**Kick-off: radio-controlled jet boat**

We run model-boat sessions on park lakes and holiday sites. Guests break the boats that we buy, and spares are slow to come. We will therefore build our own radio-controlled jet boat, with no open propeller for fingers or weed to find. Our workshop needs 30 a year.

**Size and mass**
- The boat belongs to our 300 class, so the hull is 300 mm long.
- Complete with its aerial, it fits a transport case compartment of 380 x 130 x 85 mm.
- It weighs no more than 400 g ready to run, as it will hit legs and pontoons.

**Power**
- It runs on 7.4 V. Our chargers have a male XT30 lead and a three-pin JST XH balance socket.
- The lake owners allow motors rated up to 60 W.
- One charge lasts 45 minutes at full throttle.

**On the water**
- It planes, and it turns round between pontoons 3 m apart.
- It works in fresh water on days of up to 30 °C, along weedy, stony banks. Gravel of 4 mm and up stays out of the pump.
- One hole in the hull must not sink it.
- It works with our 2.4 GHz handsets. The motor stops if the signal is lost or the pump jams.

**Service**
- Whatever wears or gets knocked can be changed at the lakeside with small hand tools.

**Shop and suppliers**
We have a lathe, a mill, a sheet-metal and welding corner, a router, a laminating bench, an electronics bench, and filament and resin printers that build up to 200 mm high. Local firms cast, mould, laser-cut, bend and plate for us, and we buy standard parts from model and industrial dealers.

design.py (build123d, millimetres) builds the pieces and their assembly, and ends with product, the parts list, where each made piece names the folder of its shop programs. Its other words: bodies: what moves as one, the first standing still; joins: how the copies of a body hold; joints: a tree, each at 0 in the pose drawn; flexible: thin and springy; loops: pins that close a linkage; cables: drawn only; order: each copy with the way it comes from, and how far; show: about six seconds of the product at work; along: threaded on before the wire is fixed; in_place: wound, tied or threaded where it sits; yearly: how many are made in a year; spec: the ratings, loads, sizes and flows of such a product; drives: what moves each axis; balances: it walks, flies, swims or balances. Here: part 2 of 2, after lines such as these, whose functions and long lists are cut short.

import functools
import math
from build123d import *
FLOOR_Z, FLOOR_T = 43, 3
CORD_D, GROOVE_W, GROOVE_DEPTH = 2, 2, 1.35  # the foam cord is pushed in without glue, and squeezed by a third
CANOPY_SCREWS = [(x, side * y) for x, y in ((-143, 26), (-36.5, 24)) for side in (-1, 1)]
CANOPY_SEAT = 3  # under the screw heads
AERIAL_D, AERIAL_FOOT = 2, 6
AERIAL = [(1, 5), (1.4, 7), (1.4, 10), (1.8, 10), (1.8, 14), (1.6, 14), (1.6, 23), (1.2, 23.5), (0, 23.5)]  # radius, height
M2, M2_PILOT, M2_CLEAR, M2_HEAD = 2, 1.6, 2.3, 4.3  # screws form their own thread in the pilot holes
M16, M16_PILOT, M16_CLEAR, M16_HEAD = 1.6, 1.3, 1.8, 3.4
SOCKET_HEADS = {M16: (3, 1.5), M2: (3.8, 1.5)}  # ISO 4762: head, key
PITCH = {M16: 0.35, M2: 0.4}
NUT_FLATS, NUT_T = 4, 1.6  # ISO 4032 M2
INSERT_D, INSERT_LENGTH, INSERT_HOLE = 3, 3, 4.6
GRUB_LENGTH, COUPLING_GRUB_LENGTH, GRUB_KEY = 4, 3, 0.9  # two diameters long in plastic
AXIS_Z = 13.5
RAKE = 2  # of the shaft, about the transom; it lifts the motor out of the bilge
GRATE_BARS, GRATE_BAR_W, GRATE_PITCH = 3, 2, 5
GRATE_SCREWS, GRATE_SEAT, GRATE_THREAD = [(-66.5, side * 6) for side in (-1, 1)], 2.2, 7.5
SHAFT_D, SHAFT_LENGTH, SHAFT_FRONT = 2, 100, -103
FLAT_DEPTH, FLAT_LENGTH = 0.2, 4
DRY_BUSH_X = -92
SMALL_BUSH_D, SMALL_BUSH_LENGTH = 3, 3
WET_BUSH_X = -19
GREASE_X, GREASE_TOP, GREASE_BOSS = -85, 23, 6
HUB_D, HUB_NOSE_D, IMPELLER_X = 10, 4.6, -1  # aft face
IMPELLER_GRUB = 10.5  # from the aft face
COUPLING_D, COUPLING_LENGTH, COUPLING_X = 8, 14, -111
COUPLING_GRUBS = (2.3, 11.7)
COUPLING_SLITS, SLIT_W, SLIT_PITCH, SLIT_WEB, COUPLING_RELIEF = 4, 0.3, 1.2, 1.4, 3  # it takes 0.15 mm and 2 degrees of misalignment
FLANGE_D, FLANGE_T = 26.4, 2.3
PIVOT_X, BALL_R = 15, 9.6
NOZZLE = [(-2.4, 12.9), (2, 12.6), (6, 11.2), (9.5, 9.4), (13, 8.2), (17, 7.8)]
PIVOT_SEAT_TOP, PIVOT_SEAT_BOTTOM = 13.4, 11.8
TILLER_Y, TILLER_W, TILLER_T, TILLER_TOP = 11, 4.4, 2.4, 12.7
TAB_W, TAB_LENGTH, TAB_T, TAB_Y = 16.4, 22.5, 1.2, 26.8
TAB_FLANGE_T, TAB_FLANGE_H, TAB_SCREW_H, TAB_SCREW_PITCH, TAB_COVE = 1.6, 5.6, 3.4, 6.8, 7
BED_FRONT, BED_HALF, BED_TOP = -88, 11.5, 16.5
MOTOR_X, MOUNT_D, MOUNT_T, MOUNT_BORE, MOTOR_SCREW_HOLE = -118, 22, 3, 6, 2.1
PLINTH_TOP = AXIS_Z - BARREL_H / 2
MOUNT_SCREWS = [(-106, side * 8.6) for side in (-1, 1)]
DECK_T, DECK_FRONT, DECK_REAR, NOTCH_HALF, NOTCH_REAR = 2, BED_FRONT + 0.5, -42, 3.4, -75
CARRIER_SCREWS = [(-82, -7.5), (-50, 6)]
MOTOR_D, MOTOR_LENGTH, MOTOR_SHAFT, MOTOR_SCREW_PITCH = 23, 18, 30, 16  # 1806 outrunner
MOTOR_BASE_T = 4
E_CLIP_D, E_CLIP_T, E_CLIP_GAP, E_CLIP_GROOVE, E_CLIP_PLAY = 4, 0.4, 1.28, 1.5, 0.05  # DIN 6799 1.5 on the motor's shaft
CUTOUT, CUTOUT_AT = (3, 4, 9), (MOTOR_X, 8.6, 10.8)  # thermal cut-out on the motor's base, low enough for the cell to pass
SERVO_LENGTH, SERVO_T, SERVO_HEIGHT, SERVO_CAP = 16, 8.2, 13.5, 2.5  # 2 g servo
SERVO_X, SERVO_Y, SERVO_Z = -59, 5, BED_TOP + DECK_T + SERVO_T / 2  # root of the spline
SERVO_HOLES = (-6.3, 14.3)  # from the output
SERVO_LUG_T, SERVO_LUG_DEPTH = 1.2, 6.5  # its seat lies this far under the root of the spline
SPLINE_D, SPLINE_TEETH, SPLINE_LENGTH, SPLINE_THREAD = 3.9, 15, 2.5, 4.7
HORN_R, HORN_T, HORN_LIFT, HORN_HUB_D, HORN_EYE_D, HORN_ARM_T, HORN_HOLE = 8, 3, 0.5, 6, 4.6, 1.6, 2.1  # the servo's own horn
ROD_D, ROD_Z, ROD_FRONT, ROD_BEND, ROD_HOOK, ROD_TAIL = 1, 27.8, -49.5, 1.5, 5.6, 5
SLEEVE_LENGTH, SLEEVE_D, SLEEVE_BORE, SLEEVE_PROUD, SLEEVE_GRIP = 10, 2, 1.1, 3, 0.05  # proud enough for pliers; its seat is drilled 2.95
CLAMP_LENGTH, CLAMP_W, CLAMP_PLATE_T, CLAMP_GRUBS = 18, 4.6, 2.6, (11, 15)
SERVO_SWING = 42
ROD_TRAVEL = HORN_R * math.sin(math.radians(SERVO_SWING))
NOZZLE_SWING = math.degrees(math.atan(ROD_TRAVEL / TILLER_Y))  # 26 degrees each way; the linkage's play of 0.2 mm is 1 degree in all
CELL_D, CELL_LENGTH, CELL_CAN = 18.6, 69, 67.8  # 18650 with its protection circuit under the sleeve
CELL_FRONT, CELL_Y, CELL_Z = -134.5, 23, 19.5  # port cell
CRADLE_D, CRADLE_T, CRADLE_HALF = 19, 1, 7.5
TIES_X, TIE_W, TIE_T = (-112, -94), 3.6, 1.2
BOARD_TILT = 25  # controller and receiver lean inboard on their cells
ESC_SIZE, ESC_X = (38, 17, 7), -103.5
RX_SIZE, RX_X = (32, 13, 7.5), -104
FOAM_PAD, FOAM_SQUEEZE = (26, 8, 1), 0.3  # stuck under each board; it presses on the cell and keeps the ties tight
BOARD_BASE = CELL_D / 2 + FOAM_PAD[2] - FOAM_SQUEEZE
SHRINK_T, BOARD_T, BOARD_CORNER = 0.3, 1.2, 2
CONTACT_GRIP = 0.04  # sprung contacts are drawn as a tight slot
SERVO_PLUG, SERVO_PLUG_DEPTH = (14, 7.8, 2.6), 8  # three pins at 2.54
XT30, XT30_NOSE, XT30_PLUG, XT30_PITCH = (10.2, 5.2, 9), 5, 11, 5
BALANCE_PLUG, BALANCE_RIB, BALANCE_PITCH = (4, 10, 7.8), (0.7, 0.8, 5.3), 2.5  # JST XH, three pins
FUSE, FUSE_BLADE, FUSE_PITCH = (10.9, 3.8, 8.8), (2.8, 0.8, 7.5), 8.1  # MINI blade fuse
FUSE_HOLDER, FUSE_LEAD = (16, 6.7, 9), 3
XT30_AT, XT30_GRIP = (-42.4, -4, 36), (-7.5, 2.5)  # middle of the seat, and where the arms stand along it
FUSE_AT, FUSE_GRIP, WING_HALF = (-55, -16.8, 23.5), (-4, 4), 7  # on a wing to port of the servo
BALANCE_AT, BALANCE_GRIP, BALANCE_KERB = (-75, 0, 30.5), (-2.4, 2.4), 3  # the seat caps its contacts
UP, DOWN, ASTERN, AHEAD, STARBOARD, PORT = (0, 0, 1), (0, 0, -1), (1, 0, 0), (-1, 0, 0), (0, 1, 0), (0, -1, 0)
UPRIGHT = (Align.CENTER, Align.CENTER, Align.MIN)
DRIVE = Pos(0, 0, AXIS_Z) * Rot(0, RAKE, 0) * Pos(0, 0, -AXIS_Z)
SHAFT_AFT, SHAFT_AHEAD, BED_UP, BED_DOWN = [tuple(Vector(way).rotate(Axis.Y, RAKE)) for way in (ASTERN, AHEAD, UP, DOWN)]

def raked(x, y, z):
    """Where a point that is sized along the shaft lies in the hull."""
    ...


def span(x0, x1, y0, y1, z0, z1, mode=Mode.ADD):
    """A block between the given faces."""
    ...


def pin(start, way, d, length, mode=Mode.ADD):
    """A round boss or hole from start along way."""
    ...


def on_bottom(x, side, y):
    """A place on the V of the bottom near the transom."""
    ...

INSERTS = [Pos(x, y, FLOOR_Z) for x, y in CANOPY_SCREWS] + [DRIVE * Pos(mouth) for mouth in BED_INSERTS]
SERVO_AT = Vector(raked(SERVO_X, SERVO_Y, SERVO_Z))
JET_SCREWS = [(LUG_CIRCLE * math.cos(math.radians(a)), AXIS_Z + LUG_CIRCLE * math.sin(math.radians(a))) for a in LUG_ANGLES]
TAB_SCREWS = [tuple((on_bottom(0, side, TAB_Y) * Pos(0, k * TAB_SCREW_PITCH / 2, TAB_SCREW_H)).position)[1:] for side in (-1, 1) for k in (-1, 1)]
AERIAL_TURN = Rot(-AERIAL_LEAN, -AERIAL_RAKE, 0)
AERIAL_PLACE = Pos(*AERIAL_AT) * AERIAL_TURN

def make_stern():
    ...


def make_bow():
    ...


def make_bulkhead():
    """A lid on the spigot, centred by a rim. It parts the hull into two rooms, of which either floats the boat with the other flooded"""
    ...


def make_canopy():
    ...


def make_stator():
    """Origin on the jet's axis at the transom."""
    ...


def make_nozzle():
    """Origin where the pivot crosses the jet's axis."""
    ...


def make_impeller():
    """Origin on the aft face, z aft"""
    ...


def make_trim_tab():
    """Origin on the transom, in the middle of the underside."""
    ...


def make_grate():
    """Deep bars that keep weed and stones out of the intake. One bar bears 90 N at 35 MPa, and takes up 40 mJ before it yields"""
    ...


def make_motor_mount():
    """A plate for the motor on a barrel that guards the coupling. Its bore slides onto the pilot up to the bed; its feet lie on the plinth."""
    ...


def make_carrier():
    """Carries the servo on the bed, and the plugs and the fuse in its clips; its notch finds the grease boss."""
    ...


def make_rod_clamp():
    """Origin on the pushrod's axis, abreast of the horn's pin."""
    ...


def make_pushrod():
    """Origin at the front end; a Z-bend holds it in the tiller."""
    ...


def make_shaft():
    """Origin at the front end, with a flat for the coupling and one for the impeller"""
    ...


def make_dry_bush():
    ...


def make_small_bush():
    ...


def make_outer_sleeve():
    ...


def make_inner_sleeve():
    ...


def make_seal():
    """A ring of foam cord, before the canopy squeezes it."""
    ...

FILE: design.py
def make_screw(d, length):
    head, key = SOCKET_HEADS[d]
    with BuildPart() as screw:
        pin((0, 0, 0), UP, head, d)
        pin((0, 0, 0), DOWN, d, length)
        rims = screw.edges().filter_by(GeomType.CIRCLE).sort_by(Axis.Z)
        chamfer([rims[0], rims[-1]], d / 10)
        with BuildSketch(Plane.XY.offset(d)):
            RegularPolygon(key / 2, 6, major_radius=False)
        extrude(amount=-0.55 * d, mode=Mode.SUBTRACT)
    return screw.part


def make_grub(length):
    with BuildPart() as grub:
        pin((0, 0, 0), DOWN, M2, length)
        chamfer(grub.edges().filter_by(GeomType.CIRCLE).sort_by(Axis.Z)[0], 0.24)
        with BuildSketch():
            RegularPolygon(GRUB_KEY / 2, 6, major_radius=False)
        extrude(amount=-1.2, mode=Mode.SUBTRACT)
    return grub.part


def make_nut():
    with BuildPart() as nut:
        with BuildSketch():
            RegularPolygon(NUT_FLATS / 2, 6, major_radius=False)
            Circle(M2 / 2, mode=Mode.SUBTRACT)
        extrude(amount=NUT_T)
    return nut.part


def make_insert():
    with BuildPart() as insert:
        pin((0, 0, 0), DOWN, INSERT_D, INSERT_LENGTH)
        Hole(M2 / 2)
    return insert.part


def make_coupling():
    """Two hubs on a middle that crossed slits make flexible"""
    with BuildPart() as coupling:
        pin((0, 0, 0), UP, COUPLING_D, COUPLING_LENGTH)
        chamfer(coupling.edges().filter_by(GeomType.CIRCLE), 0.4)
        Hole(SHAFT_D / 2)
        with Locations((0, 0, COUPLING_LENGTH / 2)):
            Cylinder(COUPLING_RELIEF / 2, COUPLING_SLITS * SLIT_PITCH, mode=Mode.SUBTRACT)
        for k in range(COUPLING_SLITS):
            with Locations((0, 0, COUPLING_LENGTH / 2 + (k - (COUPLING_SLITS - 1) / 2) * SLIT_PITCH)):
                with PolarLocations((COUPLING_D + SLIT_WEB) / 2, 2, 90 * k):
                    Box(COUPLING_D, COUPLING_D + 1, SLIT_W, mode=Mode.SUBTRACT)
        for z in COUPLING_GRUBS:
            pin((0, 0, z), STARBOARD, M2, COUPLING_D, Mode.SUBTRACT)
    return coupling.part


def make_motor_stator():
    """Base, bearing tube and twelve wound teeth. Origin on the mounting face, z toward the shaft's end."""
    with BuildPart() as stator:
        pin((0, 0, 0), DOWN, MOTOR_D - 1, MOTOR_BASE_T)
        with PolarLocations(MOTOR_D / 2, 4, 45):
            Cylinder(4, 3 * MOTOR_BASE_T, mode=Mode.SUBTRACT)
        pin((0, 0, 0), DOWN, 8, MOTOR_LENGTH - 3)
        with BuildSketch(Plane.XY.offset(-MOTOR_BASE_T - 3)):
            with PolarLocations(6, 12):
                Rectangle(6, 1.8)
        extrude(amount=-6)
        Hole(SHAFT_D / 2 + 0.02)
        for side in (-1, 1):
            pin((0, side * MOTOR_SCREW_PITCH / 2, 0), DOWN, M2, MOTOR_BASE_T, Mode.SUBTRACT)
    return stator.part


def make_motor_rotor():
    """Bell with its magnets and the 2 x 30 shaft, which is grooved where it leaves the base."""
    bell = MOTOR_LENGTH - MOTOR_BASE_T - 1
    with BuildPart() as rotor:
        pin((0, 0, -MOTOR_LENGTH), UP, MOTOR_D, bell)
        chamfer(rotor.edges().filter_by(GeomType.CIRCLE).sort_by(Axis.Z)[0], 1.5)
        pin((0, 0, 2.9 - MOTOR_LENGTH), UP, MOTOR_D - 4.2, bell, Mode.SUBTRACT)
        with Locations((0, 0, -MOTOR_LENGTH)):
            with PolarLocations(6.3, 6):
                Cylinder(2.2, 8, mode=Mode.SUBTRACT)
        pin((0, 0, -MOTOR_LENGTH), UP, SHAFT_D, MOTOR_SHAFT)
        span(-1, 1, SHAFT_D / 2 - FLAT_DEPTH, 2, MOTOR_SHAFT - MOTOR_LENGTH - FLAT_LENGTH, MOTOR_SHAFT, Mode.SUBTRACT)
        with BuildSketch():
            Circle(E_CLIP_D / 2)
            Circle(E_CLIP_GROOVE / 2, mode=Mode.SUBTRACT)
        extrude(amount=E_CLIP_T + E_CLIP_PLAY, mode=Mode.SUBTRACT)
    return rotor.part


def make_e_clip():
    """It passes the impeller's forward thrust to the inner ring of the bearing in the motor's base"""
    with BuildPart() as e_clip:
        with BuildSketch():
            Circle(E_CLIP_D / 2)
            Circle(E_CLIP_GROOVE / 2, mode=Mode.SUBTRACT)
            Rectangle(E_CLIP_D, E_CLIP_GAP, align=(Align.MIN, Align.CENTER), mode=Mode.SUBTRACT)
        extrude(amount=E_CLIP_T)
    return e_clip.part


def make_cutout():
    """Thermal cut-out with both leads at its upper end. Origin at the foot of the face that lies on the motor."""
    with BuildPart() as cutout:
        span(0, CUTOUT[0], -CUTOUT[1] / 2, CUTOUT[1] / 2, 0, CUTOUT[2])
        fillet(cutout.edges().filter_by(Axis.Z).group_by(Axis.X)[-1], 0.6)
    return cutout.part


def make_servo_case():
    """Origin at the root of the spline, z along the output, y along the case."""
    with BuildPart() as case:
        span(-SERVO_T / 2, SERVO_T / 2, -SERVO_T / 2 + 0.1, SERVO_LENGTH - SERVO_T / 2 + 0.1, -SERVO_CAP - SERVO_HEIGHT, -SERVO_CAP)
        fillet(case.edges().filter_by(Axis.Z), 0.8)
        pin((0, 0, 0), DOWN, SERVO_T - 0.6, SERVO_CAP)
        pin((0, 4.5, -0.8), DOWN, 4.5, SERVO_CAP)
        with BuildSketch(Plane.XY.offset(-SERVO_LUG_DEPTH)):
            with Locations((0, sum(SERVO_HOLES) / 2)):
                RectangleRounded(SERVO_T - 2, SERVO_HOLES[1] - SERVO_HOLES[0] + 4, 1.5)
            with Locations(*[(0, y) for y in SERVO_HOLES]):
                Circle(M2_CLEAR / 2, mode=Mode.SUBTRACT)
        extrude(amount=SERVO_LUG_T)
        pin((0, 0, 0), DOWN, SPLINE_D + 0.1, 3, Mode.SUBTRACT)
    return case.part


def spline_teeth():
    """The servo's output spline"""
    with BuildSketch() as teeth:
        Polygon(*[Vector(SPLINE_D / 2 - 0.2 * (k % 2), 0).rotate(Axis.Z, k * 180 / SPLINE_TEETH) for k in range(2 * SPLINE_TEETH)], align=None)
    return teeth.sketch


def make_servo_output():
    with BuildPart() as output:
        pin((0, 0, 0), DOWN, SPLINE_D, 3)
        extrude(spline_teeth(), amount=SPLINE_LENGTH)
        pin((0, 0, SPLINE_LENGTH), DOWN, M16, SPLINE_THREAD, Mode.SUBTRACT)
    return output.part


def make_horn():
    """The moulded horn that comes with the servo. Origin on the servo's axis in the inner face; the arm lies along x."""
    with BuildPart() as horn:
        with BuildSketch(Plane.XY.offset(HORN_T)):
            with BuildLine():
                flank = math.degrees(math.acos((HORN_HUB_D - HORN_EYE_D) / 2 / HORN_R))
                hub = CenterArc((0, 0), HORN_HUB_D / 2, flank, 360 - 2 * flank)
                eye = CenterArc((HORN_R, 0), HORN_EYE_D / 2, -flank, 2 * flank)
                Line(hub @ 0, eye @ 1)
                Line(hub @ 1, eye @ 0)
            make_face()
        extrude(amount=HORN_ARM_T, dir=DOWN)
        pin((0, 0, 0), UP, HORN_HUB_D, HORN_T - HORN_ARM_T)
        extrude(spline_teeth(), amount=SPLINE_LENGTH - HORN_LIFT, mode=Mode.SUBTRACT)
        pin((0, 0, 0), UP, M16_CLEAR, HORN_T, Mode.SUBTRACT)
        pin((HORN_R, 0, 0), UP, HORN_HOLE, HORN_T, Mode.SUBTRACT)
    return horn.part


def make_cell():
    with BuildPart() as cell:
        pin((0, 0, 0), UP, CELL_D, CELL_CAN)
        chamfer(cell.edges().filter_by(GeomType.CIRCLE), 0.4)
        pin((0, 0, 0), UP, 6.6, CELL_LENGTH)
    return cell.part


def on_board(size):
    """The middle plane of a board that lies in its sleeve on a cell whose axis is x."""
    return Plane.XY.offset(BOARD_BASE + size[2] / 2)


def make_foam_pad():
    with BuildPart() as pad:
        Box(*FOAM_PAD, align=UPRIGHT)
    return pad.part


def make_sleeve(size):
    with BuildPart() as sleeve:
        with BuildSketch(Plane.YZ):
            with Locations((0, BOARD_BASE + size[2] / 2)):
                RectangleRounded(size[1], size[2], BOARD_CORNER)
                RectangleRounded(size[1] - 2 * SHRINK_T, size[2] - 2 * SHRINK_T, BOARD_CORNER - SHRINK_T, mode=Mode.SUBTRACT)
        extrude(amount=size[0] / 2 - 1, both=True)
    return sleeve.part


def make_controller():
    """Six transistors under a heat spreader; processor, choke and capacitors below"""
    room = ESC_SIZE[2] / 2 - SHRINK_T
    with BuildPart() as controller:
        with Locations(on_board(ESC_SIZE)):
            Box(ESC_SIZE[0], ESC_SIZE[1] - 2 * SHRINK_T, BOARD_T)
            with Locations((-4, 0, 1)):
                with GridLocations(7, 6, 3, 2):
                    Box(6, 5, 1.4)
            with Locations((-4, 0, room)):
                Box(23, 12, room - 1.7, align=(Align.CENTER, Align.CENTER, Align.MAX))
            with Locations((-8, 0, -1)):
                Box(5, 5, 1.4)
            with Locations((2, 0, 0)):
                Box(6, 6, room, align=(Align.CENTER, Align.CENTER, Align.MAX))
            with Locations((11, 0, -1.3)):
                with GridLocations(0, 4, 1, 3):
                    Box(3.2, 2.5, 2)
    return controller.part


def make_receiver():
    """Radio chip, processor and crystal, with the header for two servo plugs at the aft end."""
    with BuildPart() as receiver:
        with Locations(on_board(RX_SIZE)):
            Box(RX_SIZE[0], RX_SIZE[1] - 2 * SHRINK_T, BOARD_T)
            with Locations((-9, 0, 1), (0, 0, 1)):
                Box(5, 5, 1.2)
            with Locations((-4.5, 4, 1)):
                Box(3.2, 2.5, 1)
            with Locations((RX_SIZE[0] / 2, 0, 0)):
                Box(SERVO_PLUG_DEPTH + 1.5, SERVO_PLUG[1] + 1.2, RX_SIZE[2] - 2 * SHRINK_T, align=(Align.MAX, Align.CENTER, Align.CENTER))
                Box(2 * SERVO_PLUG_DEPTH, SERVO_PLUG[1] - CONTACT_GRIP, 2 * SERVO_PLUG[2], mode=Mode.SUBTRACT)
    return receiver.part


def make_servo_plug():
    with BuildPart() as plug:
        Box(*SERVO_PLUG, align=(Align.MIN, Align.CENTER, Align.CENTER))
        chamfer(plug.edges().filter_by(Axis.X).group_by(Axis.Z)[-1], 0.6)
    return plug.part


def make_tie(size):
    """A releasable tie round a board, its cell and the cradle."""
    loop = CELL_D / 2 + CRADLE_T
    with BuildPart() as tie:
        for grow, mode in ((TIE_T, Mode.ADD), (0, Mode.SUBTRACT)):
            y, z = size[1] / 2 - 2, BOARD_BASE + size[2] - 2
            lean = math.degrees(math.atan2(z, y) - math.acos((loop - 2) / math.hypot(y, z)))
            with BuildSketch(Plane.YZ):
                with BuildLine():
                    under = CenterArc((0, 0), loop + grow, 180 - lean, 180 + 2 * lean)
                    right = CenterArc((y, z), 2 + grow, lean, 90 - lean)
                    left = CenterArc((-y, z), 2 + grow, 90, 90 - lean)
                    for a, b in ((under, right), (right, left), (left, under)):
                        Line(a @ 1, b @ 0)
                make_face()
            extrude(amount=TIE_W / 2, both=True, mode=mode)
        span(-2.8, 2.8, -2.5, 2.5, BOARD_BASE + size[2] + 0.2, BOARD_BASE + size[2] + 3.5)
    return tie.part


def xt30_section(inset):
    """Keyed by two cut corners."""
    with BuildSketch() as section:
        Rectangle(XT30[0] - 2 * inset, XT30[1] - 2 * inset)
        chamfer(section.vertices().group_by(Axis.X)[0], 1.2 - inset / 2)
    return section.sketch


def make_battery_socket():
    with BuildPart() as socket:
        extrude(xt30_section(0), amount=XT30[2])
        extrude(xt30_section(0.7), amount=XT30[2] + XT30_NOSE)
    return socket.part


def make_battery_plug():
    with BuildPart() as plug:
        extrude(xt30_section(0), amount=XT30_PLUG)
        extrude(xt30_section(0.7), amount=XT30_NOSE, mode=Mode.SUBTRACT)
    return plug.part


def make_balance_plug():
    with BuildPart() as plug:
        Box(*BALANCE_PLUG, align=UPRIGHT)
        with Locations((BALANCE_PLUG[0] / 2, 0, BALANCE_PLUG[2])):
            with GridLocations(0, 2 * BALANCE_PITCH, 1, 2):
                Box(*BALANCE_RIB, align=(Align.MIN, Align.CENTER, Align.MAX))
    return plug.part


def fuse_blades(z, grip, mode):
    with Locations((0, 0, z - FUSE_BLADE[2])):
        with GridLocations(FUSE_PITCH, 0, 2, 1):
            Box(FUSE_BLADE[0], FUSE_BLADE[1] - grip, FUSE_BLADE[2], align=UPRIGHT, mode=mode)


def make_fuse():
    with BuildPart() as fuse:
        Box(*FUSE, align=UPRIGHT)
        fuse_blades(0, 0, Mode.ADD)
    return fuse.part


def make_fuse_holder():
    with BuildPart() as holder:
        Box(*FUSE_HOLDER, align=UPRIGHT)
        fillet(holder.edges().filter_by(Axis.Z), 1)
        fuse_blades(FUSE_HOLDER[2], CONTACT_GRIP, Mode.SUBTRACT)
    return holder.part


def make_aerial():
    with BuildPart() as aerial:
        with BuildSketch(Plane.XZ):
            Polygon((0, -AERIAL_FOOT), (AERIAL_D / 2, -AERIAL_FOOT), *AERIAL, align=None)
        revolve(axis=Axis.Z)
    return aerial.part


# ---------------------------------------------------------------- places
def on_axis(x):
    return DRIVE * Plane((x, 0, AXIS_Z), x_dir=(0, 1, 0), z_dir=(1, 0, 0)).location


def facing(at, way):
    """A screw whose head faces way."""
    return Plane(at, z_dir=way).location


def on_servo(y):
    return Plane((SERVO_AT.X, y, SERVO_AT.Z), x_dir=(0, 0, 1), z_dir=(0, 1, 0)).location


def on_cell(x, side):
    return Pos(x, side * CELL_Y, CELL_Z) * Rot(side * BOARD_TILT, 0, 0)


HORN_Y = SERVO_Y + HORN_LIFT
HORN_PIN = (SERVO_AT.X, HORN_Y + HORN_T, SERVO_AT.Z + HORN_R)
SERVO_PLACE = on_servo(SERVO_Y) * Rot(0, 0, RAKE)
FLAT_Z = AXIS_Z + SHAFT_D / 2 - FLAT_DEPTH
PLUG_PLACES = [on_cell(RX_X + RX_SIZE[0] / 2 - SERVO_PLUG_DEPTH, 1) * Pos(0, 0, BOARD_BASE + RX_SIZE[2] / 2 + k * SERVO_PLUG[2] / 2) for k in (-1, 1)]
XT30_PLACE = DRIVE * Pos(XT30_AT) * Plane((0, (XT30[2] + XT30_PLUG) / 2, XT30[0] / 2), x_dir=UP, z_dir=PORT).location
BALANCE_PLACE = DRIVE * Pos(BALANCE_AT) * Plane((0, -BALANCE_RIB[0] / 2, BALANCE_PLUG[2]), x_dir=STARBOARD, z_dir=DOWN).location
FUSE_PLACE = DRIVE * Pos(FUSE_AT)
CUTOUT_PLACE = DRIVE * Pos(CUTOUT_AT)

if __name__ == "__main__":
    m2x6, m2x8, m16x5, grub, insert = make_screw(M2, 6), make_screw(M2, 8), make_screw(M16, 5), make_grub(GRUB_LENGTH), make_insert()
    coupling_grub = make_grub(COUPLING_GRUB_LENGTH)
    tab, small_bush, cell, servo_plug = make_trim_tab(), make_small_bush(), make_cell(), make_servo_plug()
    controller_tie, receiver_tie, foam_pad = make_tie(ESC_SIZE), make_tie(RX_SIZE), make_foam_pad()
    assembly = Compound(children=[
        Location() * make_stern(),  # Stern hull-1
        Location() * make_bulkhead(),  # Bulkhead-1
        Location() * make_bow(),  # Bow-1
        Location() * make_canopy(),  # Canopy-1
        Pos(0, 0, FLOOR_Z - GROOVE_DEPTH + CORD_D / 2) * make_seal(),  # Hatch seal-1
        *[place * insert for place in INSERTS],  # Insert
        *[Pos(x, y, FLOOR_Z + CANOPY_SEAT) * m2x6 for x, y in CANOPY_SCREWS],  # Canopy screw
        Location() * make_grate(),  # Intake grate-1
        *[facing((x, y, GRATE_SEAT), DOWN) * m2x8 for x, y in GRATE_SCREWS],  # Grate screw
        *[on_bottom(0, side, TAB_Y) * tab for side in (-1, 1)],  # Trim tab
        *[facing((TAB_FLANGE_T, y, z), ASTERN) * m2x6 for y, z in TAB_SCREWS],  # Tab screw
        Pos(0, 0, AXIS_Z) * make_stator(),  # Stator housing-1
        *[facing((FLANGE_T, y, z), ASTERN) * m2x8 for y, z in JET_SCREWS],  # Jet screw
        Pos(PIVOT_X, 0, AXIS_Z) * make_nozzle(),  # Steering nozzle-1
        facing((PIVOT_X, 0, AXIS_Z + PIVOT_SEAT_TOP), UP) * m16x5,  # Pivot screw-1
        facing((PIVOT_X, 0, AXIS_Z - PIVOT_SEAT_BOTTOM), DOWN) * m16x5,  # Pivot screw-2
        on_axis(DRY_BUSH_X) * make_dry_bush(),  # Dry bush-1
        DRIVE * facing((WET_BUSH_X, 0, AXIS_Z), AHEAD) * small_bush,  # Small bush-1
        DRIVE * Pos(GREASE_X, 0, GREASE_TOP) * m2x8,  # Grease screw-1
        DRIVE * Pos(SHAFT_FRONT, 0, AXIS_Z) * make_shaft(),  # Drive shaft-1
        on_axis(IMPELLER_X) * make_impeller(),  # Impeller-1
        DRIVE * Pos(IMPELLER_X - IMPELLER_GRUB, 0, FLAT_Z + GRUB_LENGTH) * grub,  # Grub screw-1
        DRIVE * facing((IMPELLER_X - IMPELLER_GRUB, 0, AXIS_Z - SHAFT_D / 2 - GRUB_LENGTH), DOWN) * grub,  # Grub screw-2
        on_axis(COUPLING_X) * make_coupling(),  # Coupling-1
        *[DRIVE * Pos(COUPLING_X + x, 0, FLAT_Z + COUPLING_GRUB_LENGTH) * coupling_grub for x in COUPLING_GRUBS],  # Coupling screw
        DRIVE * make_motor_mount(),  # Motor mount-1
        *[DRIVE * Pos(x, y, PLINTH_TOP + MOUNT_T) * m2x6 for x, y in MOUNT_SCREWS],  # Mount screw
        DRIVE * make_carrier(),  # Carrier-1
        *[DRIVE * Pos(x, y, BED_TOP + DECK_T) * m2x6 for x, y in CARRIER_SCREWS],  # Carrier screw
        on_axis(MOTOR_X) * make_motor_stator(),  # Motor stator-1

        on_axis(MOTOR_X) * make_motor_rotor(),  # Motor rotor-1
        on_axis(MOTOR_X + E_CLIP_PLAY) * make_e_clip(),  # E-clip-1
        CUTOUT_PLACE * make_cutout(),  # Thermal cut-out-1
        *[DRIVE * facing((MOTOR_X + MOUNT_T, 0, AXIS_Z + side * MOTOR_SCREW_PITCH / 2), ASTERN) * m2x6 for side in (-1, 1)],  # Motor screw
        SERVO_PLACE * make_servo_case(),  # Servo case-1
        on_servo(SERVO_Y) * make_servo_output(),  # Servo output-1
        *[DRIVE * facing((SERVO_X + x, SERVO_Y - SERVO_LUG_DEPTH + SERVO_LUG_T, SERVO_Z), STARBOARD) * m2x6 for x in SERVO_HOLES],  # Servo screw
        on_servo(HORN_Y) * make_horn(),  # Servo horn-1
        on_servo(HORN_Y + HORN_T) * m16x5,  # Horn screw-1
        facing(HORN_PIN, STARBOARD) * small_bush,  # Small bush-2
        facing(HORN_PIN, STARBOARD) * Pos(0, 0, SMALL_BUSH_LENGTH) * m2x8,  # Crank screw-1
        facing(HORN_PIN, PORT) * Pos(0, 0, HORN_ARM_T) * make_nut(),  # Crank nut-1
        Pos(SERVO_AT.X, TILLER_Y, ROD_Z) * make_rod_clamp(),  # Rod clamp-1
        *[Pos(SERVO_AT.X + x, TILLER_Y, ROD_Z + ROD_D / 2 + GRUB_LENGTH) * grub for x in CLAMP_GRUBS],  # Grub screw
        Pos(ROD_FRONT, TILLER_Y, ROD_Z) * make_pushrod(),  # Pushrod-1
        facing((SLEEVE_PROUD, TILLER_Y, ROD_Z), AHEAD) * make_outer_sleeve(),  # Outer sleeve-1
        facing((SLEEVE_PROUD, TILLER_Y, ROD_Z), AHEAD) * make_inner_sleeve(),  # Inner sleeve-1
        facing((CELL_FRONT, -CELL_Y, CELL_Z), ASTERN) * cell,  # Cell-1
        facing((CELL_FRONT + CELL_CAN, CELL_Y, CELL_Z), AHEAD) * cell,  # Cell-2
        on_cell(ESC_X, -1) * Pos(0, 0, BOARD_BASE - FOAM_PAD[2]) * foam_pad,  # Foam pad-1
        on_cell(RX_X, 1) * Pos(0, 0, BOARD_BASE - FOAM_PAD[2]) * foam_pad,  # Foam pad-2
        FUSE_PLACE * make_fuse_holder(),  # Fuse holder-1
        FUSE_PLACE * Pos(0, 0, FUSE_HOLDER[2]) * make_fuse(),  # Fuse-1
        on_cell(ESC_X, -1) * make_controller(),  # Speed controller-1
        on_cell(ESC_X, -1) * make_sleeve(ESC_SIZE),  # Controller sleeve-1
        on_cell(RX_X, 1) * make_receiver(),  # Receiver-1
        on_cell(RX_X, 1) * make_sleeve(RX_SIZE),  # Receiver sleeve-1
        *[on_cell(x, -1) * controller_tie for x in TIES_X],  # Controller tie
        *[on_cell(x, 1) * receiver_tie for x in TIES_X],  # Receiver tie
        *[place * servo_plug for place in PLUG_PLACES],  # Servo plug
        XT30_PLACE * make_battery_socket(),  # Battery socket-1
        XT30_PLACE * Pos(0, 0, XT30[2]) * make_battery_plug(),  # Battery plug-1
        BALANCE_PLACE * make_balance_plug(),  # Balance plug-1
        AERIAL_PLACE * make_aerial(),  # Aerial-1
    ])


# ---------------------------------------------------------------- product
def printed(folder, finish, material="PLA"):
    return {"folder": folder, "material": material, "finish": finish}


def brass(folder):
    return {"folder": folder, "material": "brass C360", "finish": "brass"}


def tapped(d, start, end):
    return {"male": False, "d": d, "pitch": PITCH[d], "from": list(start), "to": list(end)}


def screw(name):
    """In metal it goes in with a threadlocker that is safe for plastics, except at the canopy, whose seal keeps it tight."""
    return {"bought": name, "material": "stainless steel 304", "finish": "stainless steel"}


def forming(kind, d, length, grams):
    """A plain machine screw that forms its own thread in a drilled pilot hole; the plastic's grip locks it."""
    return {**screw(f"{kind} M{d} x {length}, stainless"), "grams": grams,
            "threads": [{"male": True, "d": d, "pitch": -PITCH[d], "from": [0, 0, 0], "to": [0, 0, -length]}]}


def copies(name, *numbers):
    return [f"{name}-{n}" for n in numbers]


def put(names, way, travel):
    return {"put": [names] if isinstance(names, str) else names, "from": list(way), "travel": travel}


def lead(d, colour, *points):
    """A lead inside the hull: each point is a place, or a place and a direction."""
    return {"d": d, "finish": f"{colour} rubber", "through": [["hull", *map(list, p if len(p) == 2 else [p])] for p in points]}


def spot(place, *at):
    return tuple(round(v, 2) for v in (place * Pos(*at)).position)


def on_controller(end, across):
    return spot(on_cell(ESC_X, -1), end * ESC_SIZE[0] / 2, across, BOARD_BASE + ESC_SIZE[2] / 2)


POWER_LEAD, CUTOUT_LEAD, PHASE_LEAD, SIGNAL_LEAD, TAP_LEAD = 2.2, 1.8, 1.5, 1, 1
PORT_PLUS, PORT_MINUS = (CELL_FRONT + CELL_LENGTH, -CELL_Y, CELL_Z), (CELL_FRONT, -CELL_Y, CELL_Z)
STARBOARD_PLUS, STARBOARD_MINUS = (CELL_FRONT + CELL_CAN - CELL_LENGTH, CELL_Y, CELL_Z), (CELL_FRONT + CELL_CAN, CELL_Y, CELL_Z)
SOCKET_MINUS, SOCKET_PLUS, PLUG_MINUS, PLUG_PLUS = [spot(XT30_PLACE, side * XT30_PITCH / 2, 0, end) for end in (0, XT30[2] + XT30_PLUG) for side in (-1, 1)]
BALANCE_MINUS, BALANCE_PLUS, BALANCE_MIDDLE = [spot(BALANCE_PLACE, 0, k * BALANCE_PITCH, 0) for k in (1, -1, 0)]
FUSE_OUT, FUSE_IN = [spot(FUSE_PLACE, end * FUSE_HOLDER[0] / 2, 0, FUSE_LEAD) for end in (-1, 1)]
CUTOUT_IN, CUTOUT_OUT = [spot(CUTOUT_PLACE, CUTOUT[0] / 2, side, CUTOUT[2]) for side in (1, -1)]
YELLOW, SILVER, GREY = "#dcf000 plastic", "#aeb6c2 plastic", "#9ba1a6 plastic"
MOTOR = "brushless outrunner motor 1806, 2300 rpm/V, 7.4 V 8 A, hardened and grooved shaft 2 x 30"
SERVO = "digital servo 2 g, 5 V, 0.04 N m"
CONTROLLER = "brushless speed controller 20 A 7.4 V, lacquered, with 5 V 1 A regulator, current limit set to 3.5 A, stall and low-voltage cut-off, starts only from zero throttle"
RECEIVER = "radio receiver 2.4 GHz, 4 channels, 5 V, lacquered, with failsafe"
CELL = "protected lithium-ion cell 18650, 3.7 V 3100 mAh 15 A, with solder tabs; its protection circuit cuts off at a short, at 2.5 and 4.25 V and when hot"
TIE = "releasable cable tie 3.6 x 150, trimmed"
CORES = {-1: "brown", 0: "red", 1: "orange"}  # ground, 5 V, signal
PORT_LEAN, STARBOARD_LEAN = [(0, -side * math.sin(math.radians(BOARD_TILT)), math.cos(math.radians(BOARD_TILT))) for side in (-1, 1)]

product = {
    "name": "3D-printed RC jet boat",
    "yearly": 30,
    "balances": True,  # it floats
    "pieces": {
        "Stern hull": printed("stern_hull", YELLOW),
        "Bow": printed("bow", YELLOW),
        "Bulkhead": printed("bulkhead", YELLOW),
        "Canopy": printed("canopy", SILVER),
        "Intake grate": printed("intake_grate", GREY, "PETG"),
        "Trim tab": printed("trim_tab", GREY),
        "Stator housing": printed("stator_housing", GREY),
        "Steering nozzle": printed("steering_nozzle", GREY),
        "Impeller": printed("impeller", GREY),
        "Carrier": printed("carrier", GREY, "PETG"),
        "Motor mount": printed("motor_mount", GREY, "ASA"),
        "Rod clamp": printed("rod_clamp", GREY, "ASA"),
        "Drive shaft": {"folder": "drive_shaft", "material": "stainless steel 303", "finish": "stainless steel"},
        "Pushrod": {"folder": "pushrod", "material": "stainless spring steel 301", "finish": "stainless steel"},
        "Dry bush": brass("dry_bush"),
        "Small bush": brass("small_bush"),
        "Outer sleeve": brass("outer_sleeve"),
        "Inner sleeve": brass("inner_sleeve"),
        "Hatch seal": {"bought": "EPDM foam rubber sealing cord 2 mm, 320 long", "material": "foam", "finish": "black rubber", "grams": 0.5},
        "Insert": {"bought": "INSERT M2x3"},
        **{name: screw("ISO4762 M2x6") for name in ("Canopy screw", "Carrier screw", "Mount screw", "Motor screw")},
        **{name: forming("socket cap screw", M2, 6, 0.3) for name in ("Tab screw", "Servo screw")},
        **{name: forming("socket cap screw", M2, 8, 0.35) for name in ("Jet screw", "Grease screw", "Grate screw")},
        "Crank screw": screw("ISO4762 M2x8"),
        "Crank nut": screw("ISO4032 M2"),
        "Pivot screw": forming("socket cap screw", M16, 5, 0.15),
        "Horn screw": screw("ISO4762 M1.6x5"),
        "Grub screw": forming("socket set screw", M2, GRUB_LENGTH, 0.06),
        "Coupling screw": screw("ISO4026 M2x3"),
        "Coupling": {"bought": "flexible slit coupling 8 x 14, bores 2 and 2 mm, 0.1 N m", "material": "aluminium 6061-T6", "finish": "aluminium", "grams": 1.5,
                     "threads": [tapped(M2, (0, COUPLING_D / 2, z), (0, 0.5, z)) for z in COUPLING_GRUBS]},
        "Motor stator": {"bought": MOTOR, "material": "aluminium 6061-T6", "finish": "#d9701e paint", "grams": 10,
                         "threads": [tapped(M2, (0, y, 0), (0, y, -MOTOR_BASE_T)) for y in (-MOTOR_SCREW_PITCH / 2, MOTOR_SCREW_PITCH / 2)]},
        "Motor rotor": {"bought": MOTOR, "material": "steel C45", "finish": "black paint", "grams": 9},
        "E-clip": {"bought": "DIN6799 1.5", "material": "stainless spring steel 301", "finish": "stainless steel"},
        "Thermal cut-out": {"bought": "thermal cut-out 77 C +-5, 9 V DC 12 A, bears 4 A at 66 C, 9 x 4 x 3 with both leads at one end",
                            "material": "PA6", "finish": "black plastic", "grams": 0.3},
        "Servo case": {"bought": SERVO, "material": "ABS", "finish": "black plastic", "grams": 2},
        "Servo output": {"bought": SERVO, "material": "acetal (POM)", "finish": "white plastic", "grams": 0.2,
                         "threads": [tapped(M16, (0, 0, SPLINE_LENGTH), (0, 0, SPLINE_LENGTH - SPLINE_THREAD))]},
        "Servo horn": {"bought": "moulded horn of the 2 g servo, 15 teeth, arm 8 mm with a hole for M2", "material": "PA6", "finish": "white plastic", "grams": 0.1},
        "Cell": {"bought": CELL, "finish": "#1c8c7a plastic", "grams": 49},
        "Foam pad": {"bought": "foam tape 1 mm, adhesive on one side, 26 x 8", "material": "foam", "finish": "black rubber", "grams": 0.05},
        "Speed controller": {"bought": CONTROLLER, "material": "FR4", "finish": "#1f6b3a plastic", "grams": 8.5},
        "Controller sleeve": {"bought": CONTROLLER, "material": "PVC", "finish": "black plastic", "grams": 0.5},
        "Receiver": {"bought": RECEIVER, "material": "FR4", "finish": "#1f6b3a plastic", "grams": 3.5},
        "Receiver sleeve": {"bought": RECEIVER, "material": "PVC", "finish": "clear", "grams": 0.5},
        "Controller tie": {"bought": TIE, "material": "PA6", "finish": "#4aa8e0 plastic", "grams": 0.5, "flexible": True},
        "Receiver tie": {"bought": TIE, "material": "PA6", "finish": "#4aa8e0 plastic", "grams": 0.5, "flexible": True},
        "Servo plug": {"bought": "servo plug JR, 3 pins", "material": "PA6", "finish": "black plastic", "grams": 0.4},
        "Battery socket": {"bought": "XT30 connector, female, 15 A", "material": "PA6", "finish": "#e0a010 plastic", "grams": 1},
        "Battery plug": {"bought": "XT30 connector, male, 15 A", "material": "PA6", "finish": "#e0a010 plastic", "grams": 1},
        "Balance plug": {"bought": "JST XH plug, 3 pins", "material": "PA6", "finish": "white plastic", "grams": 0.3},
        "Fuse": {"bought": "MINI blade fuse 10 A 32 V", "material": "PA6", "finish": "#c0281e plastic", "grams": 0.6},
        "Fuse holder": {"bought": "in-line holder for a MINI blade fuse, 20 A", "material": "PA6", "finish": "black plastic", "grams": 1.5},
        "Aerial": {"bought": "sleeve aerial 2.4 GHz on coaxial lead", "finish": "black plastic", "grams": 0.6},
    },
    "bodies": {
        "hull": ["Stern hull-1"],
        "rotor": ["Motor rotor-1", "E-clip-1", "Coupling-1", "Drive shaft-1", "Impeller-1", *copies("Grub screw", 1, 2), *copies("Coupling screw", 1, 2)],
        "horn": ["Servo output-1", "Servo horn-1", "Horn screw-1", "Small bush-2", "Crank screw-1", "Crank nut-1"],
        "pushrod": ["Pushrod-1", "Rod clamp-1", *copies("Grub screw", 3, 4)],
        "nozzle": ["Steering nozzle-1", *copies("Pivot screw", 1, 2)],
    },
    "joins": [
        *[[copy, "Stern hull-1", "glue"] for copy in ("Bulkhead-1", "Bow-1", "Dry bush-1", "Small bush-1", "Aerial-1")],
        *[[copy, "Stern hull-1", "press"] for copy in ("Outer sleeve-1", "Hatch seal-1")],  # pulled out when worn
        ["Inner sleeve-1", "Outer sleeve-1", "glue"],
        *[[copy, "Stern hull-1", "press"] for copy in copies("Insert", *range(1, 9))],  # knurled and melted in
        *[[tie, held, "tie"] for tie in copies("Controller tie", 1, 2) for held in ("Stern hull-1", "Controller sleeve-1")],
        *[[tie, held, "tie"] for tie in copies("Receiver tie", 1, 2) for held in ("Stern hull-1", "Receiver sleeve-1")],
        ["Foam pad-1", "Controller sleeve-1", "glue"],
        ["Foam pad-2", "Receiver sleeve-1", "glue"],
        ["Thermal cut-out-1", "Motor stator-1", "glue"],  # heat-conducting epoxy
        *[[copy, "Carrier-1", "snap"] for copy in ("Battery socket-1", "Battery plug-1", "Balance plug-1", "Fuse holder-1")],
        # fuse and plugs are held by their sprung contacts
        ["Fuse-1", "Fuse holder-1", "press"],
        *[[plug, "Receiver-1", "press"] for plug in copies("Servo plug", 1, 2)],
        ["Battery plug-1", "Battery socket-1", "press"],
    ],
    "joints": [
        {"name": "impeller", "type": "hinge", "on": "hull", "moves": "rotor", "at": list(raked(DRY_BUSH_X, 0, AXIS_Z)), "axis": list(SHAFT_AFT)},
        {"name": "servo", "type": "hinge", "on": "hull", "moves": "horn", "at": list(SERVO_AT), "axis": [0, 1, 0],
         "range": [-SERVO_SWING, SERVO_SWING]},
        {"name": "pushrod", "type": "slide", "on": "hull", "moves": "pushrod", "at": [-SLEEVE_LENGTH / 2, TILLER_Y, ROD_Z], "axis": [1, 0, 0],
         "range": [-ROD_TRAVEL, ROD_TRAVEL]},
        {"name": "nozzle", "type": "hinge", "on": "hull", "moves": "nozzle", "at": [PIVOT_X, 0, AXIS_Z], "axis": [0, 0, 1],
         "range": [-NOZZLE_SWING, NOZZLE_SWING]},
    ],
    "loops": [
        {"between": ["pushrod", "horn"], "type": "slot", "at": [HORN_PIN[0], HORN_PIN[1] + SMALL_BUSH_LENGTH / 2, HORN_PIN[2]], "axis": [0, 1, 0], "along": [0, 0, 1]},
        {"between": ["nozzle", "pushrod"], "type": "slot", "at": [PIVOT_X, TILLER_Y, AXIS_Z + TILLER_TOP - TILLER_T / 2], "axis": [0, 0, 1], "along": [0, 1, 0]},
    ],
    # 2300 rpm/V gives 17,000 rpm at 7.4 V and 4.15 mN m an ampere: 8 A rated, 12 A peak
    # Heat: with the 18 mm pitch the pump takes 3 A at 15,000 rpm. In the 0.29 ohm of the circuit the motor loses 2.6 W, and 3.6 W on the controller's limit
    #   of 3.5 A with a fouled impeller; iron and bearings add about 1 W. Its bell fans that into the hull's air, and the wet bottom passes it on.
    #   At about 8 K/W on a 30 C day the motor runs at 59 C, and at 66 C on the limit (ASA mount: 85 C); the cells beside it stay under 50 C.
    "drives": [
        {"joint": "impeller", "by": ["Motor stator-1", "Motor rotor-1"], "rated": 0.033, "peak": 0.05, "speed": 102000},
        {"joint": "servo", "by": ["Servo case-1", "Servo output-1"], "rated": 0.02, "peak": 0.04, "speed": 600},
    ],
    # Rails: the pack, two protected 18650 cells in series, gives 7.4 V and bears 15 A, as do its 18 AWG leads and the XT30 plug, which is the isolator.
    #   Each cell's own protection lies in every loop, those of the balance lead too. A 10 A fuse lies between pack and socket; it bears the 13 A of a start.
    #   The speed controller (20 A) drives the motor's three phases without sensors. It lets the 12 A of a start pass, and holds the lasting phase current
    #   to 3.5 A, as the motor bears its 8 A only for a minute or so in the shut hull; it stops it at a stall, on loss of signal and at 3 V a cell.
    #   Its regulator gives 5 V and 1 A to the receiver over the throttle lead; the receiver feeds and steers the servo over the servo lead.
    #   The balance plug taps both ends and the middle of the pack for the charger.
    #   The thermal cut-out on the motor's base lies in the plus lead from the XT30 plug to the controller, on 20 AWG leads. It opens between 72 and 82 C.
    # Two looms are soldered and sleeved on the bench: cells, fuse holder, XT30 socket and balance plug; and XT30 plug, thermal cut-out, controller and motor.
    #   Every lead of the plugs and the fuse holder is 60 mm long or more, so that each is lifted out of its clip and worked above the hatch.
    "cables": [
        # series link, long enough to lift one cell at a time
        lead(POWER_LEAD, "black", (PORT_MINUS, AHEAD), ((-160, 0, 22), STARBOARD), (STARBOARD_PLUS, ASTERN)),
        # pack plus through the fuse, and pack minus, to the XT30 socket; they pass ahead of the linkage and outboard of it
        lead(POWER_LEAD, "red", (PORT_PLUS, ASTERN), ((-50, -30, 19.5), (1, -0.5, 0)), ((-38, -33, 20.5), (1, 0.1, 0.2)), ((-29, -25, 24.5), (0, 1, 0.4)),
             ((-37, -16.8, 28), AHEAD), (FUSE_IN, AHEAD)),
        lead(POWER_LEAD, "red", (FUSE_OUT, AHEAD), ((-74, -13, 34), (-0.7, 0.3, 1)), ((-82, -9, 42), (-1, 0.5, 0.6)), ((-88, 1, 46), STARBOARD),
             ((-74, 16, 47), (1, 0.3, 0)), ((-52, 19, 45.5), ASTERN), (SOCKET_PLUS, PORT)),
        lead(POWER_LEAD, "black", (STARBOARD_MINUS, ASTERN), ((-53, 30, 19), (0.8, 1, 0)), ((-44, 37, 27), (0.4, 0, 1)), ((-41.5, 27, 36), (0, -1, 0.2)),
             (SOCKET_MINUS, PORT)),
        # XT30 plug to the controller, along the port side of the hatch, with plus by way of the thermal cut-out; each lead has a loop of slack
        lead(CUTOUT_LEAD, "red", (PLUG_PLUS, PORT), ((-48.5, -21, 46.5), (-1, 0, 0.3)), ((-66, -14, 54), (-1, 0.3, 0)), ((-92, -3, 57), (-1, 0.3, 0)),
             ((-111, 3, 47), (-0.5, 0.3, -1)), ((-116.5, 8.8, 30), (0, 0.4, -1)), (CUTOUT_IN, BED_DOWN)),
        lead(CUTOUT_LEAD, "red", (CUTOUT_OUT, BED_UP), ((-114.5, 6.8, 30), (0.3, -0.4, 1)), ((-107, 0, 44), (0.7, -0.4, 0.6)), ((-95, -6, 50), (1, -0.3, 0)),
             ((-75.5, -15.5, 42), (-0.1, -0.3, -1)), (on_controller(1, -2), AHEAD)),
        lead(POWER_LEAD, "black", (PLUG_MINUS, PORT), ((-48, -21.2, 39.5), (-1, -0.15, -0.1)), ((-60, -33, 34.5), (-0.2, -1, -0.3)), ((-68.5, -42, 31), AHEAD),
             ((-76.5, -31, 33), (0, 1, 0.1)), (on_controller(1, -5.5), AHEAD)),
        # balance lead, three cores
        lead(TAP_LEAD, "red", (BALANCE_PLUS, UP), ((-70, -3, 56), (1, -0.6, 0)), ((-64, -11, 45), (-0.1, -0.7, -1)), ((-65, -20.5, 35), (0.1, -0.7, -1)), ((-61.5, -24.5, 26.5), DOWN),
             (spot(Pos(PORT_PLUS), 0, -1, 2.5), AHEAD)),
        lead(TAP_LEAD, "black", (BALANCE_MINUS, UP), ((-72, 10, 57), STARBOARD), ((-70, 21, 47), DOWN), ((-66, 22.5, 34), (0.7, 0.2, -1)), ((-62, 24, 27), DOWN),
             (spot(Pos(STARBOARD_MINUS), 0, 0, 3), AHEAD)),
        lead(TAP_LEAD, "orange", (BALANCE_MIDDLE, UP), ((-76, 10, 55), STARBOARD), ((-79, 20, 44), (-0.2, 0.1, -1)), ((-85, 29, 34), (-1, 1.2, -0.5)), ((-105, 38, 27), AHEAD),
             ((-136, 37, 22), AHEAD), ((-143, 31, 20), PORT), (spot(Pos(STARBOARD_PLUS), 0, 2.5, 0), ASTERN)),
        # three phases, looped clear of the bell
        *[lead(PHASE_LEAD, "black", (on_controller(-1, 4 * k), AHEAD), ((-147.5 + 2.3 * k, k - 9, 35), STARBOARD), ((-128, -2 * k, 38), ASTERN),
               (raked(MOTOR_X - MOTOR_BASE_T / 2, -2 * k, AXIS_Z + MOTOR_D / 2 - 0.6), DOWN)) for k in (-1, 0, 1)],
        # throttle lead and servo lead, three cores each, with ground outboard on both plugs; they cross ahead of the balance plug's clip
        *[lead(SIGNAL_LEAD, colour, (on_controller(1, 4 + k), ASTERN), ((-79.5 - k, -9, 30.5), STARBOARD), ((-85 - 1.3 * k, 0, 30.5), STARBOARD),
               ((-79, 6.5 + k, 30.5), (1, 0.1, 0)), ((-74.5 - 1.3 * k, 12 - k / 2, 30.5 - k / 2), STARBOARD),
               (spot(PLUG_PLACES[0], SERVO_PLUG[0], -2.5 * k, 0), AHEAD)) for k, colour in CORES.items()],
        *[lead(SIGNAL_LEAD, CORES[-k], (spot(SERVO_PLACE, 0, -SERVO_T / 2 + 0.1, k - 14.5), AHEAD), ((-70, k - 9, 25.5), (-1, 0.1, 0.2)),
               ((-76, k - 7, 31), (-0.5, 0.1, 1)), ((k - 85.5, 0, 36), STARBOARD), ((-79, 6 - k, 35.5), (1, 0.1, 0)), ((1.3 * k - 74.5, 11 + k / 2, 34.5 + k / 2), (0, 1, -0.3)),
               (spot(PLUG_PLACES[1], SERVO_PLUG[0], 2.5 * k, 0), AHEAD)) for k in CORES],
        # coaxial lead of the aerial; its snap-on plug at the receiver is not drawn
        lead(SIGNAL_LEAD, "black", (spot(on_cell(RX_X, 1), -RX_SIZE[0] / 2, 0, BOARD_BASE + RX_SIZE[2] / 2), AHEAD), ((-130, 27, 33), STARBOARD), ((-120, 37, 36), ASTERN),
             ((-40, 35, 37.5), ASTERN), ((-15, 20, 38.5), (0.4, -1, 0)), ((-8, -3, 36), PORT), ((-12, -8, 37.5), (-0.8, 0, 0.6)),
             (spot(AERIAL_PLACE, 0, 0, -AERIAL_FOOT), spot(AERIAL_TURN, 0, 0, 1))),
    ],
    "order": [
        {"put": ["Stern hull-1"]},
        put(copies("Insert", 1, 2, 3, 4), UP, 60),
        put(copies("Insert", 5, 6, 7, 8), BED_UP, 60),
        put("Outer sleeve-1", ASTERN, 15),
        put("Inner sleeve-1", ASTERN, 15),
        # Both bushes ride into their seats on the oiled shaft, with epoxy on their outsides only, and set in line on it.
        # The shaft goes through the clean tunnel first. The impeller's oiled nose pushes the wet bush home, flush with the tunnel's end,
        # and is drawn back 0.5 mm at once: its aft face then lies 1 mm inside the transom, where the coupling later holds it.
        {"group": "pump shaft", "steps": [
            {"put": ["Drive shaft-1"]},
            put("Small bush-1", SHAFT_AFT, 22),
            put("Impeller-1", SHAFT_AFT, 20),
            put("Grub screw-1", BED_UP, 12),
            put("Grub screw-2", BED_DOWN, 12),
        ]},
        put("@pump shaft", SHAFT_AFT, 110),
        put("Dry bush-1", SHAFT_AHEAD, 120),
        put("Bulkhead-1", AHEAD, 10),
        put("Bow-1", AHEAD, 20),
        put("Aerial-1", spot(AERIAL_TURN, 0, 0, 1), 20),
        put("Hatch seal-1", UP, 20),
        # once the epoxy has set: nothing that follows is bonded to the hull, and all of it comes out through the hatch, at the transom or from below
        {"group": "motor", "steps": [{"put": ["Motor stator-1", "Motor rotor-1"]}, put("E-clip-1", PORT, 15), put("Thermal cut-out-1", SHAFT_AFT, 15)]},
        {"group": "drive", "steps": [
            {"put": ["Motor mount-1"]},
            put("@motor", SHAFT_AHEAD, 20),
            put(copies("Motor screw", 1, 2), SHAFT_AFT, 40),
            put("Coupling-1", SHAFT_AFT, 30),
            put("Coupling screw-1", BED_UP, 15),
        ]},
        {"put": ["@drive"], "path": [[16 * v for v in SHAFT_AHEAD], [0, 0, 9], [6, 0, 0], [0, 0, 55]]},
        put(copies("Mount screw", 1, 2), BED_UP, 60),
        put("Coupling screw-2", BED_UP, 60),
        put("Grease screw-1", BED_UP, 60),  # grease seals the tunnel and the pushrod's sleeve; it is not drawn
        {"group": "crank", "steps": [
            {"put": ["Servo horn-1"]},
            put("Small bush-2", STARBOARD, 15),
            put("Rod clamp-1", STARBOARD, 15),
            put("Crank screw-1", STARBOARD, 15),
            put("Crank nut-1", PORT, 10),
        ]},
        {"group": "servo unit", "steps": [
            {"put": ["Carrier-1"]},
            put(["Servo case-1", "Servo output-1"], STARBOARD, 30),
            put(copies("Servo screw", 1, 2), STARBOARD, 20),
            put("@crank", STARBOARD, 20),
            put("Horn screw-1", STARBOARD, 15),
        ]},
        put("@servo unit", BED_UP, 70),
        put(copies("Carrier screw", 1, 2), BED_UP, 60),
        put("Stator housing-1", ASTERN, 10),  # on a film of sealant, which is not drawn
        put(copies("Jet screw", 1, 2, 3), ASTERN, 30),
        # the Z-bend is threaded through the tiller along its slot, and then turned a quarter
        {"group": "steering", "steps": [{"put": ["Steering nozzle-1"]}, {"put": ["Pushrod-1"], "in_place": "threaded"}]},
        put("@steering", ASTERN, 80),
        put("Pivot screw-1", UP, 30),
        put("Pivot screw-2", DOWN, 10),
        put(copies("Grub screw", 3, 4), UP, 40),
        put(copies("Trim tab", 1, 2), ASTERN, 40),
        put(copies("Tab screw", 1, 2, 3, 4), ASTERN, 40),
        {"put": ["Intake grate-1"], "path": [[-3, 0, -3], [0, 0, -12]]},
        put(copies("Grate screw", 1, 2), DOWN, 15),
        # The ties are threaded outward under the empty cradles and lie open; they are drawn tight once cells and boards lie in them.
        {"put": [*copies("Controller tie", 1, 2), *copies("Receiver tie", 1, 2)], "in_place": "threaded"},
        *[{"put": [cell], "path": [[0, 0, 5.5], [0, -side * 7, 7.5], [0, -side * 3, 5.5], [0, 0, 40]]} for cell, side in (("Cell-1", -1), ("Cell-2", 1))],
        put("Foam pad-1", PORT_LEAN, 50),
        put("Foam pad-2", STARBOARD_LEAN, 50),
        put(["Speed controller-1", "Controller sleeve-1"], PORT_LEAN, 50),
        put(["Receiver-1", "Receiver sleeve-1"], STARBOARD_LEAN, 50),
        *[{"put": [plug], "path": [[SERVO_PLUG_DEPTH + 1, 0, 0], [0, 0, 40]]} for plug in copies("Servo plug", 1, 2)],
        {"group": "fuse", "steps": [{"put": ["Fuse holder-1"]}, put("Fuse-1", BED_UP, 15)]},
        put("@fuse", BED_UP, 20),
        put("Balance plug-1", BED_UP, 15),
        {"group": "isolator", "steps": [{"put": ["Battery socket-1"]}, put("Battery plug-1", PORT, 8)]},
        put("@isolator", BED_UP, 15),
        put("Canopy-1", UP, 40),
        put(copies("Canopy screw", 1, 2, 3, 4), UP, 35),
    ],
    "show": [
        {"move": {"impeller": 720}, "seconds": 1, "steady": True},
        {"move": {"impeller": 1800, "servo": SERVO_SWING}, "seconds": 1.2},
        {"move": {"impeller": 3600, "servo": -SERVO_SWING}, "seconds": 2},
        {"move": {"impeller": 4680, "servo": 0}, "seconds": 1.2},
        {"move": {"impeller": 5400}, "seconds": 0.8, "steady": True},
    ],
    "spec": {
        "size": [330, 109, 70],
        "grams": 330,
        "volts": 7.4,
        "watts": 60,  # the motor's rating; the pump asks 22 W
        # at 15,000 rpm and a fifth of slip the impeller moves 0.7 litres a second, which gives 3.5 N of thrust
        "flows": [{"of": "water", "bar": 0.3, "in": [-40, GRATE_PITCH / 2, 4], "out": [PIVOT_X + NOZZLE[-1][0] - 1, 0, AXIS_Z]}],
    },
}
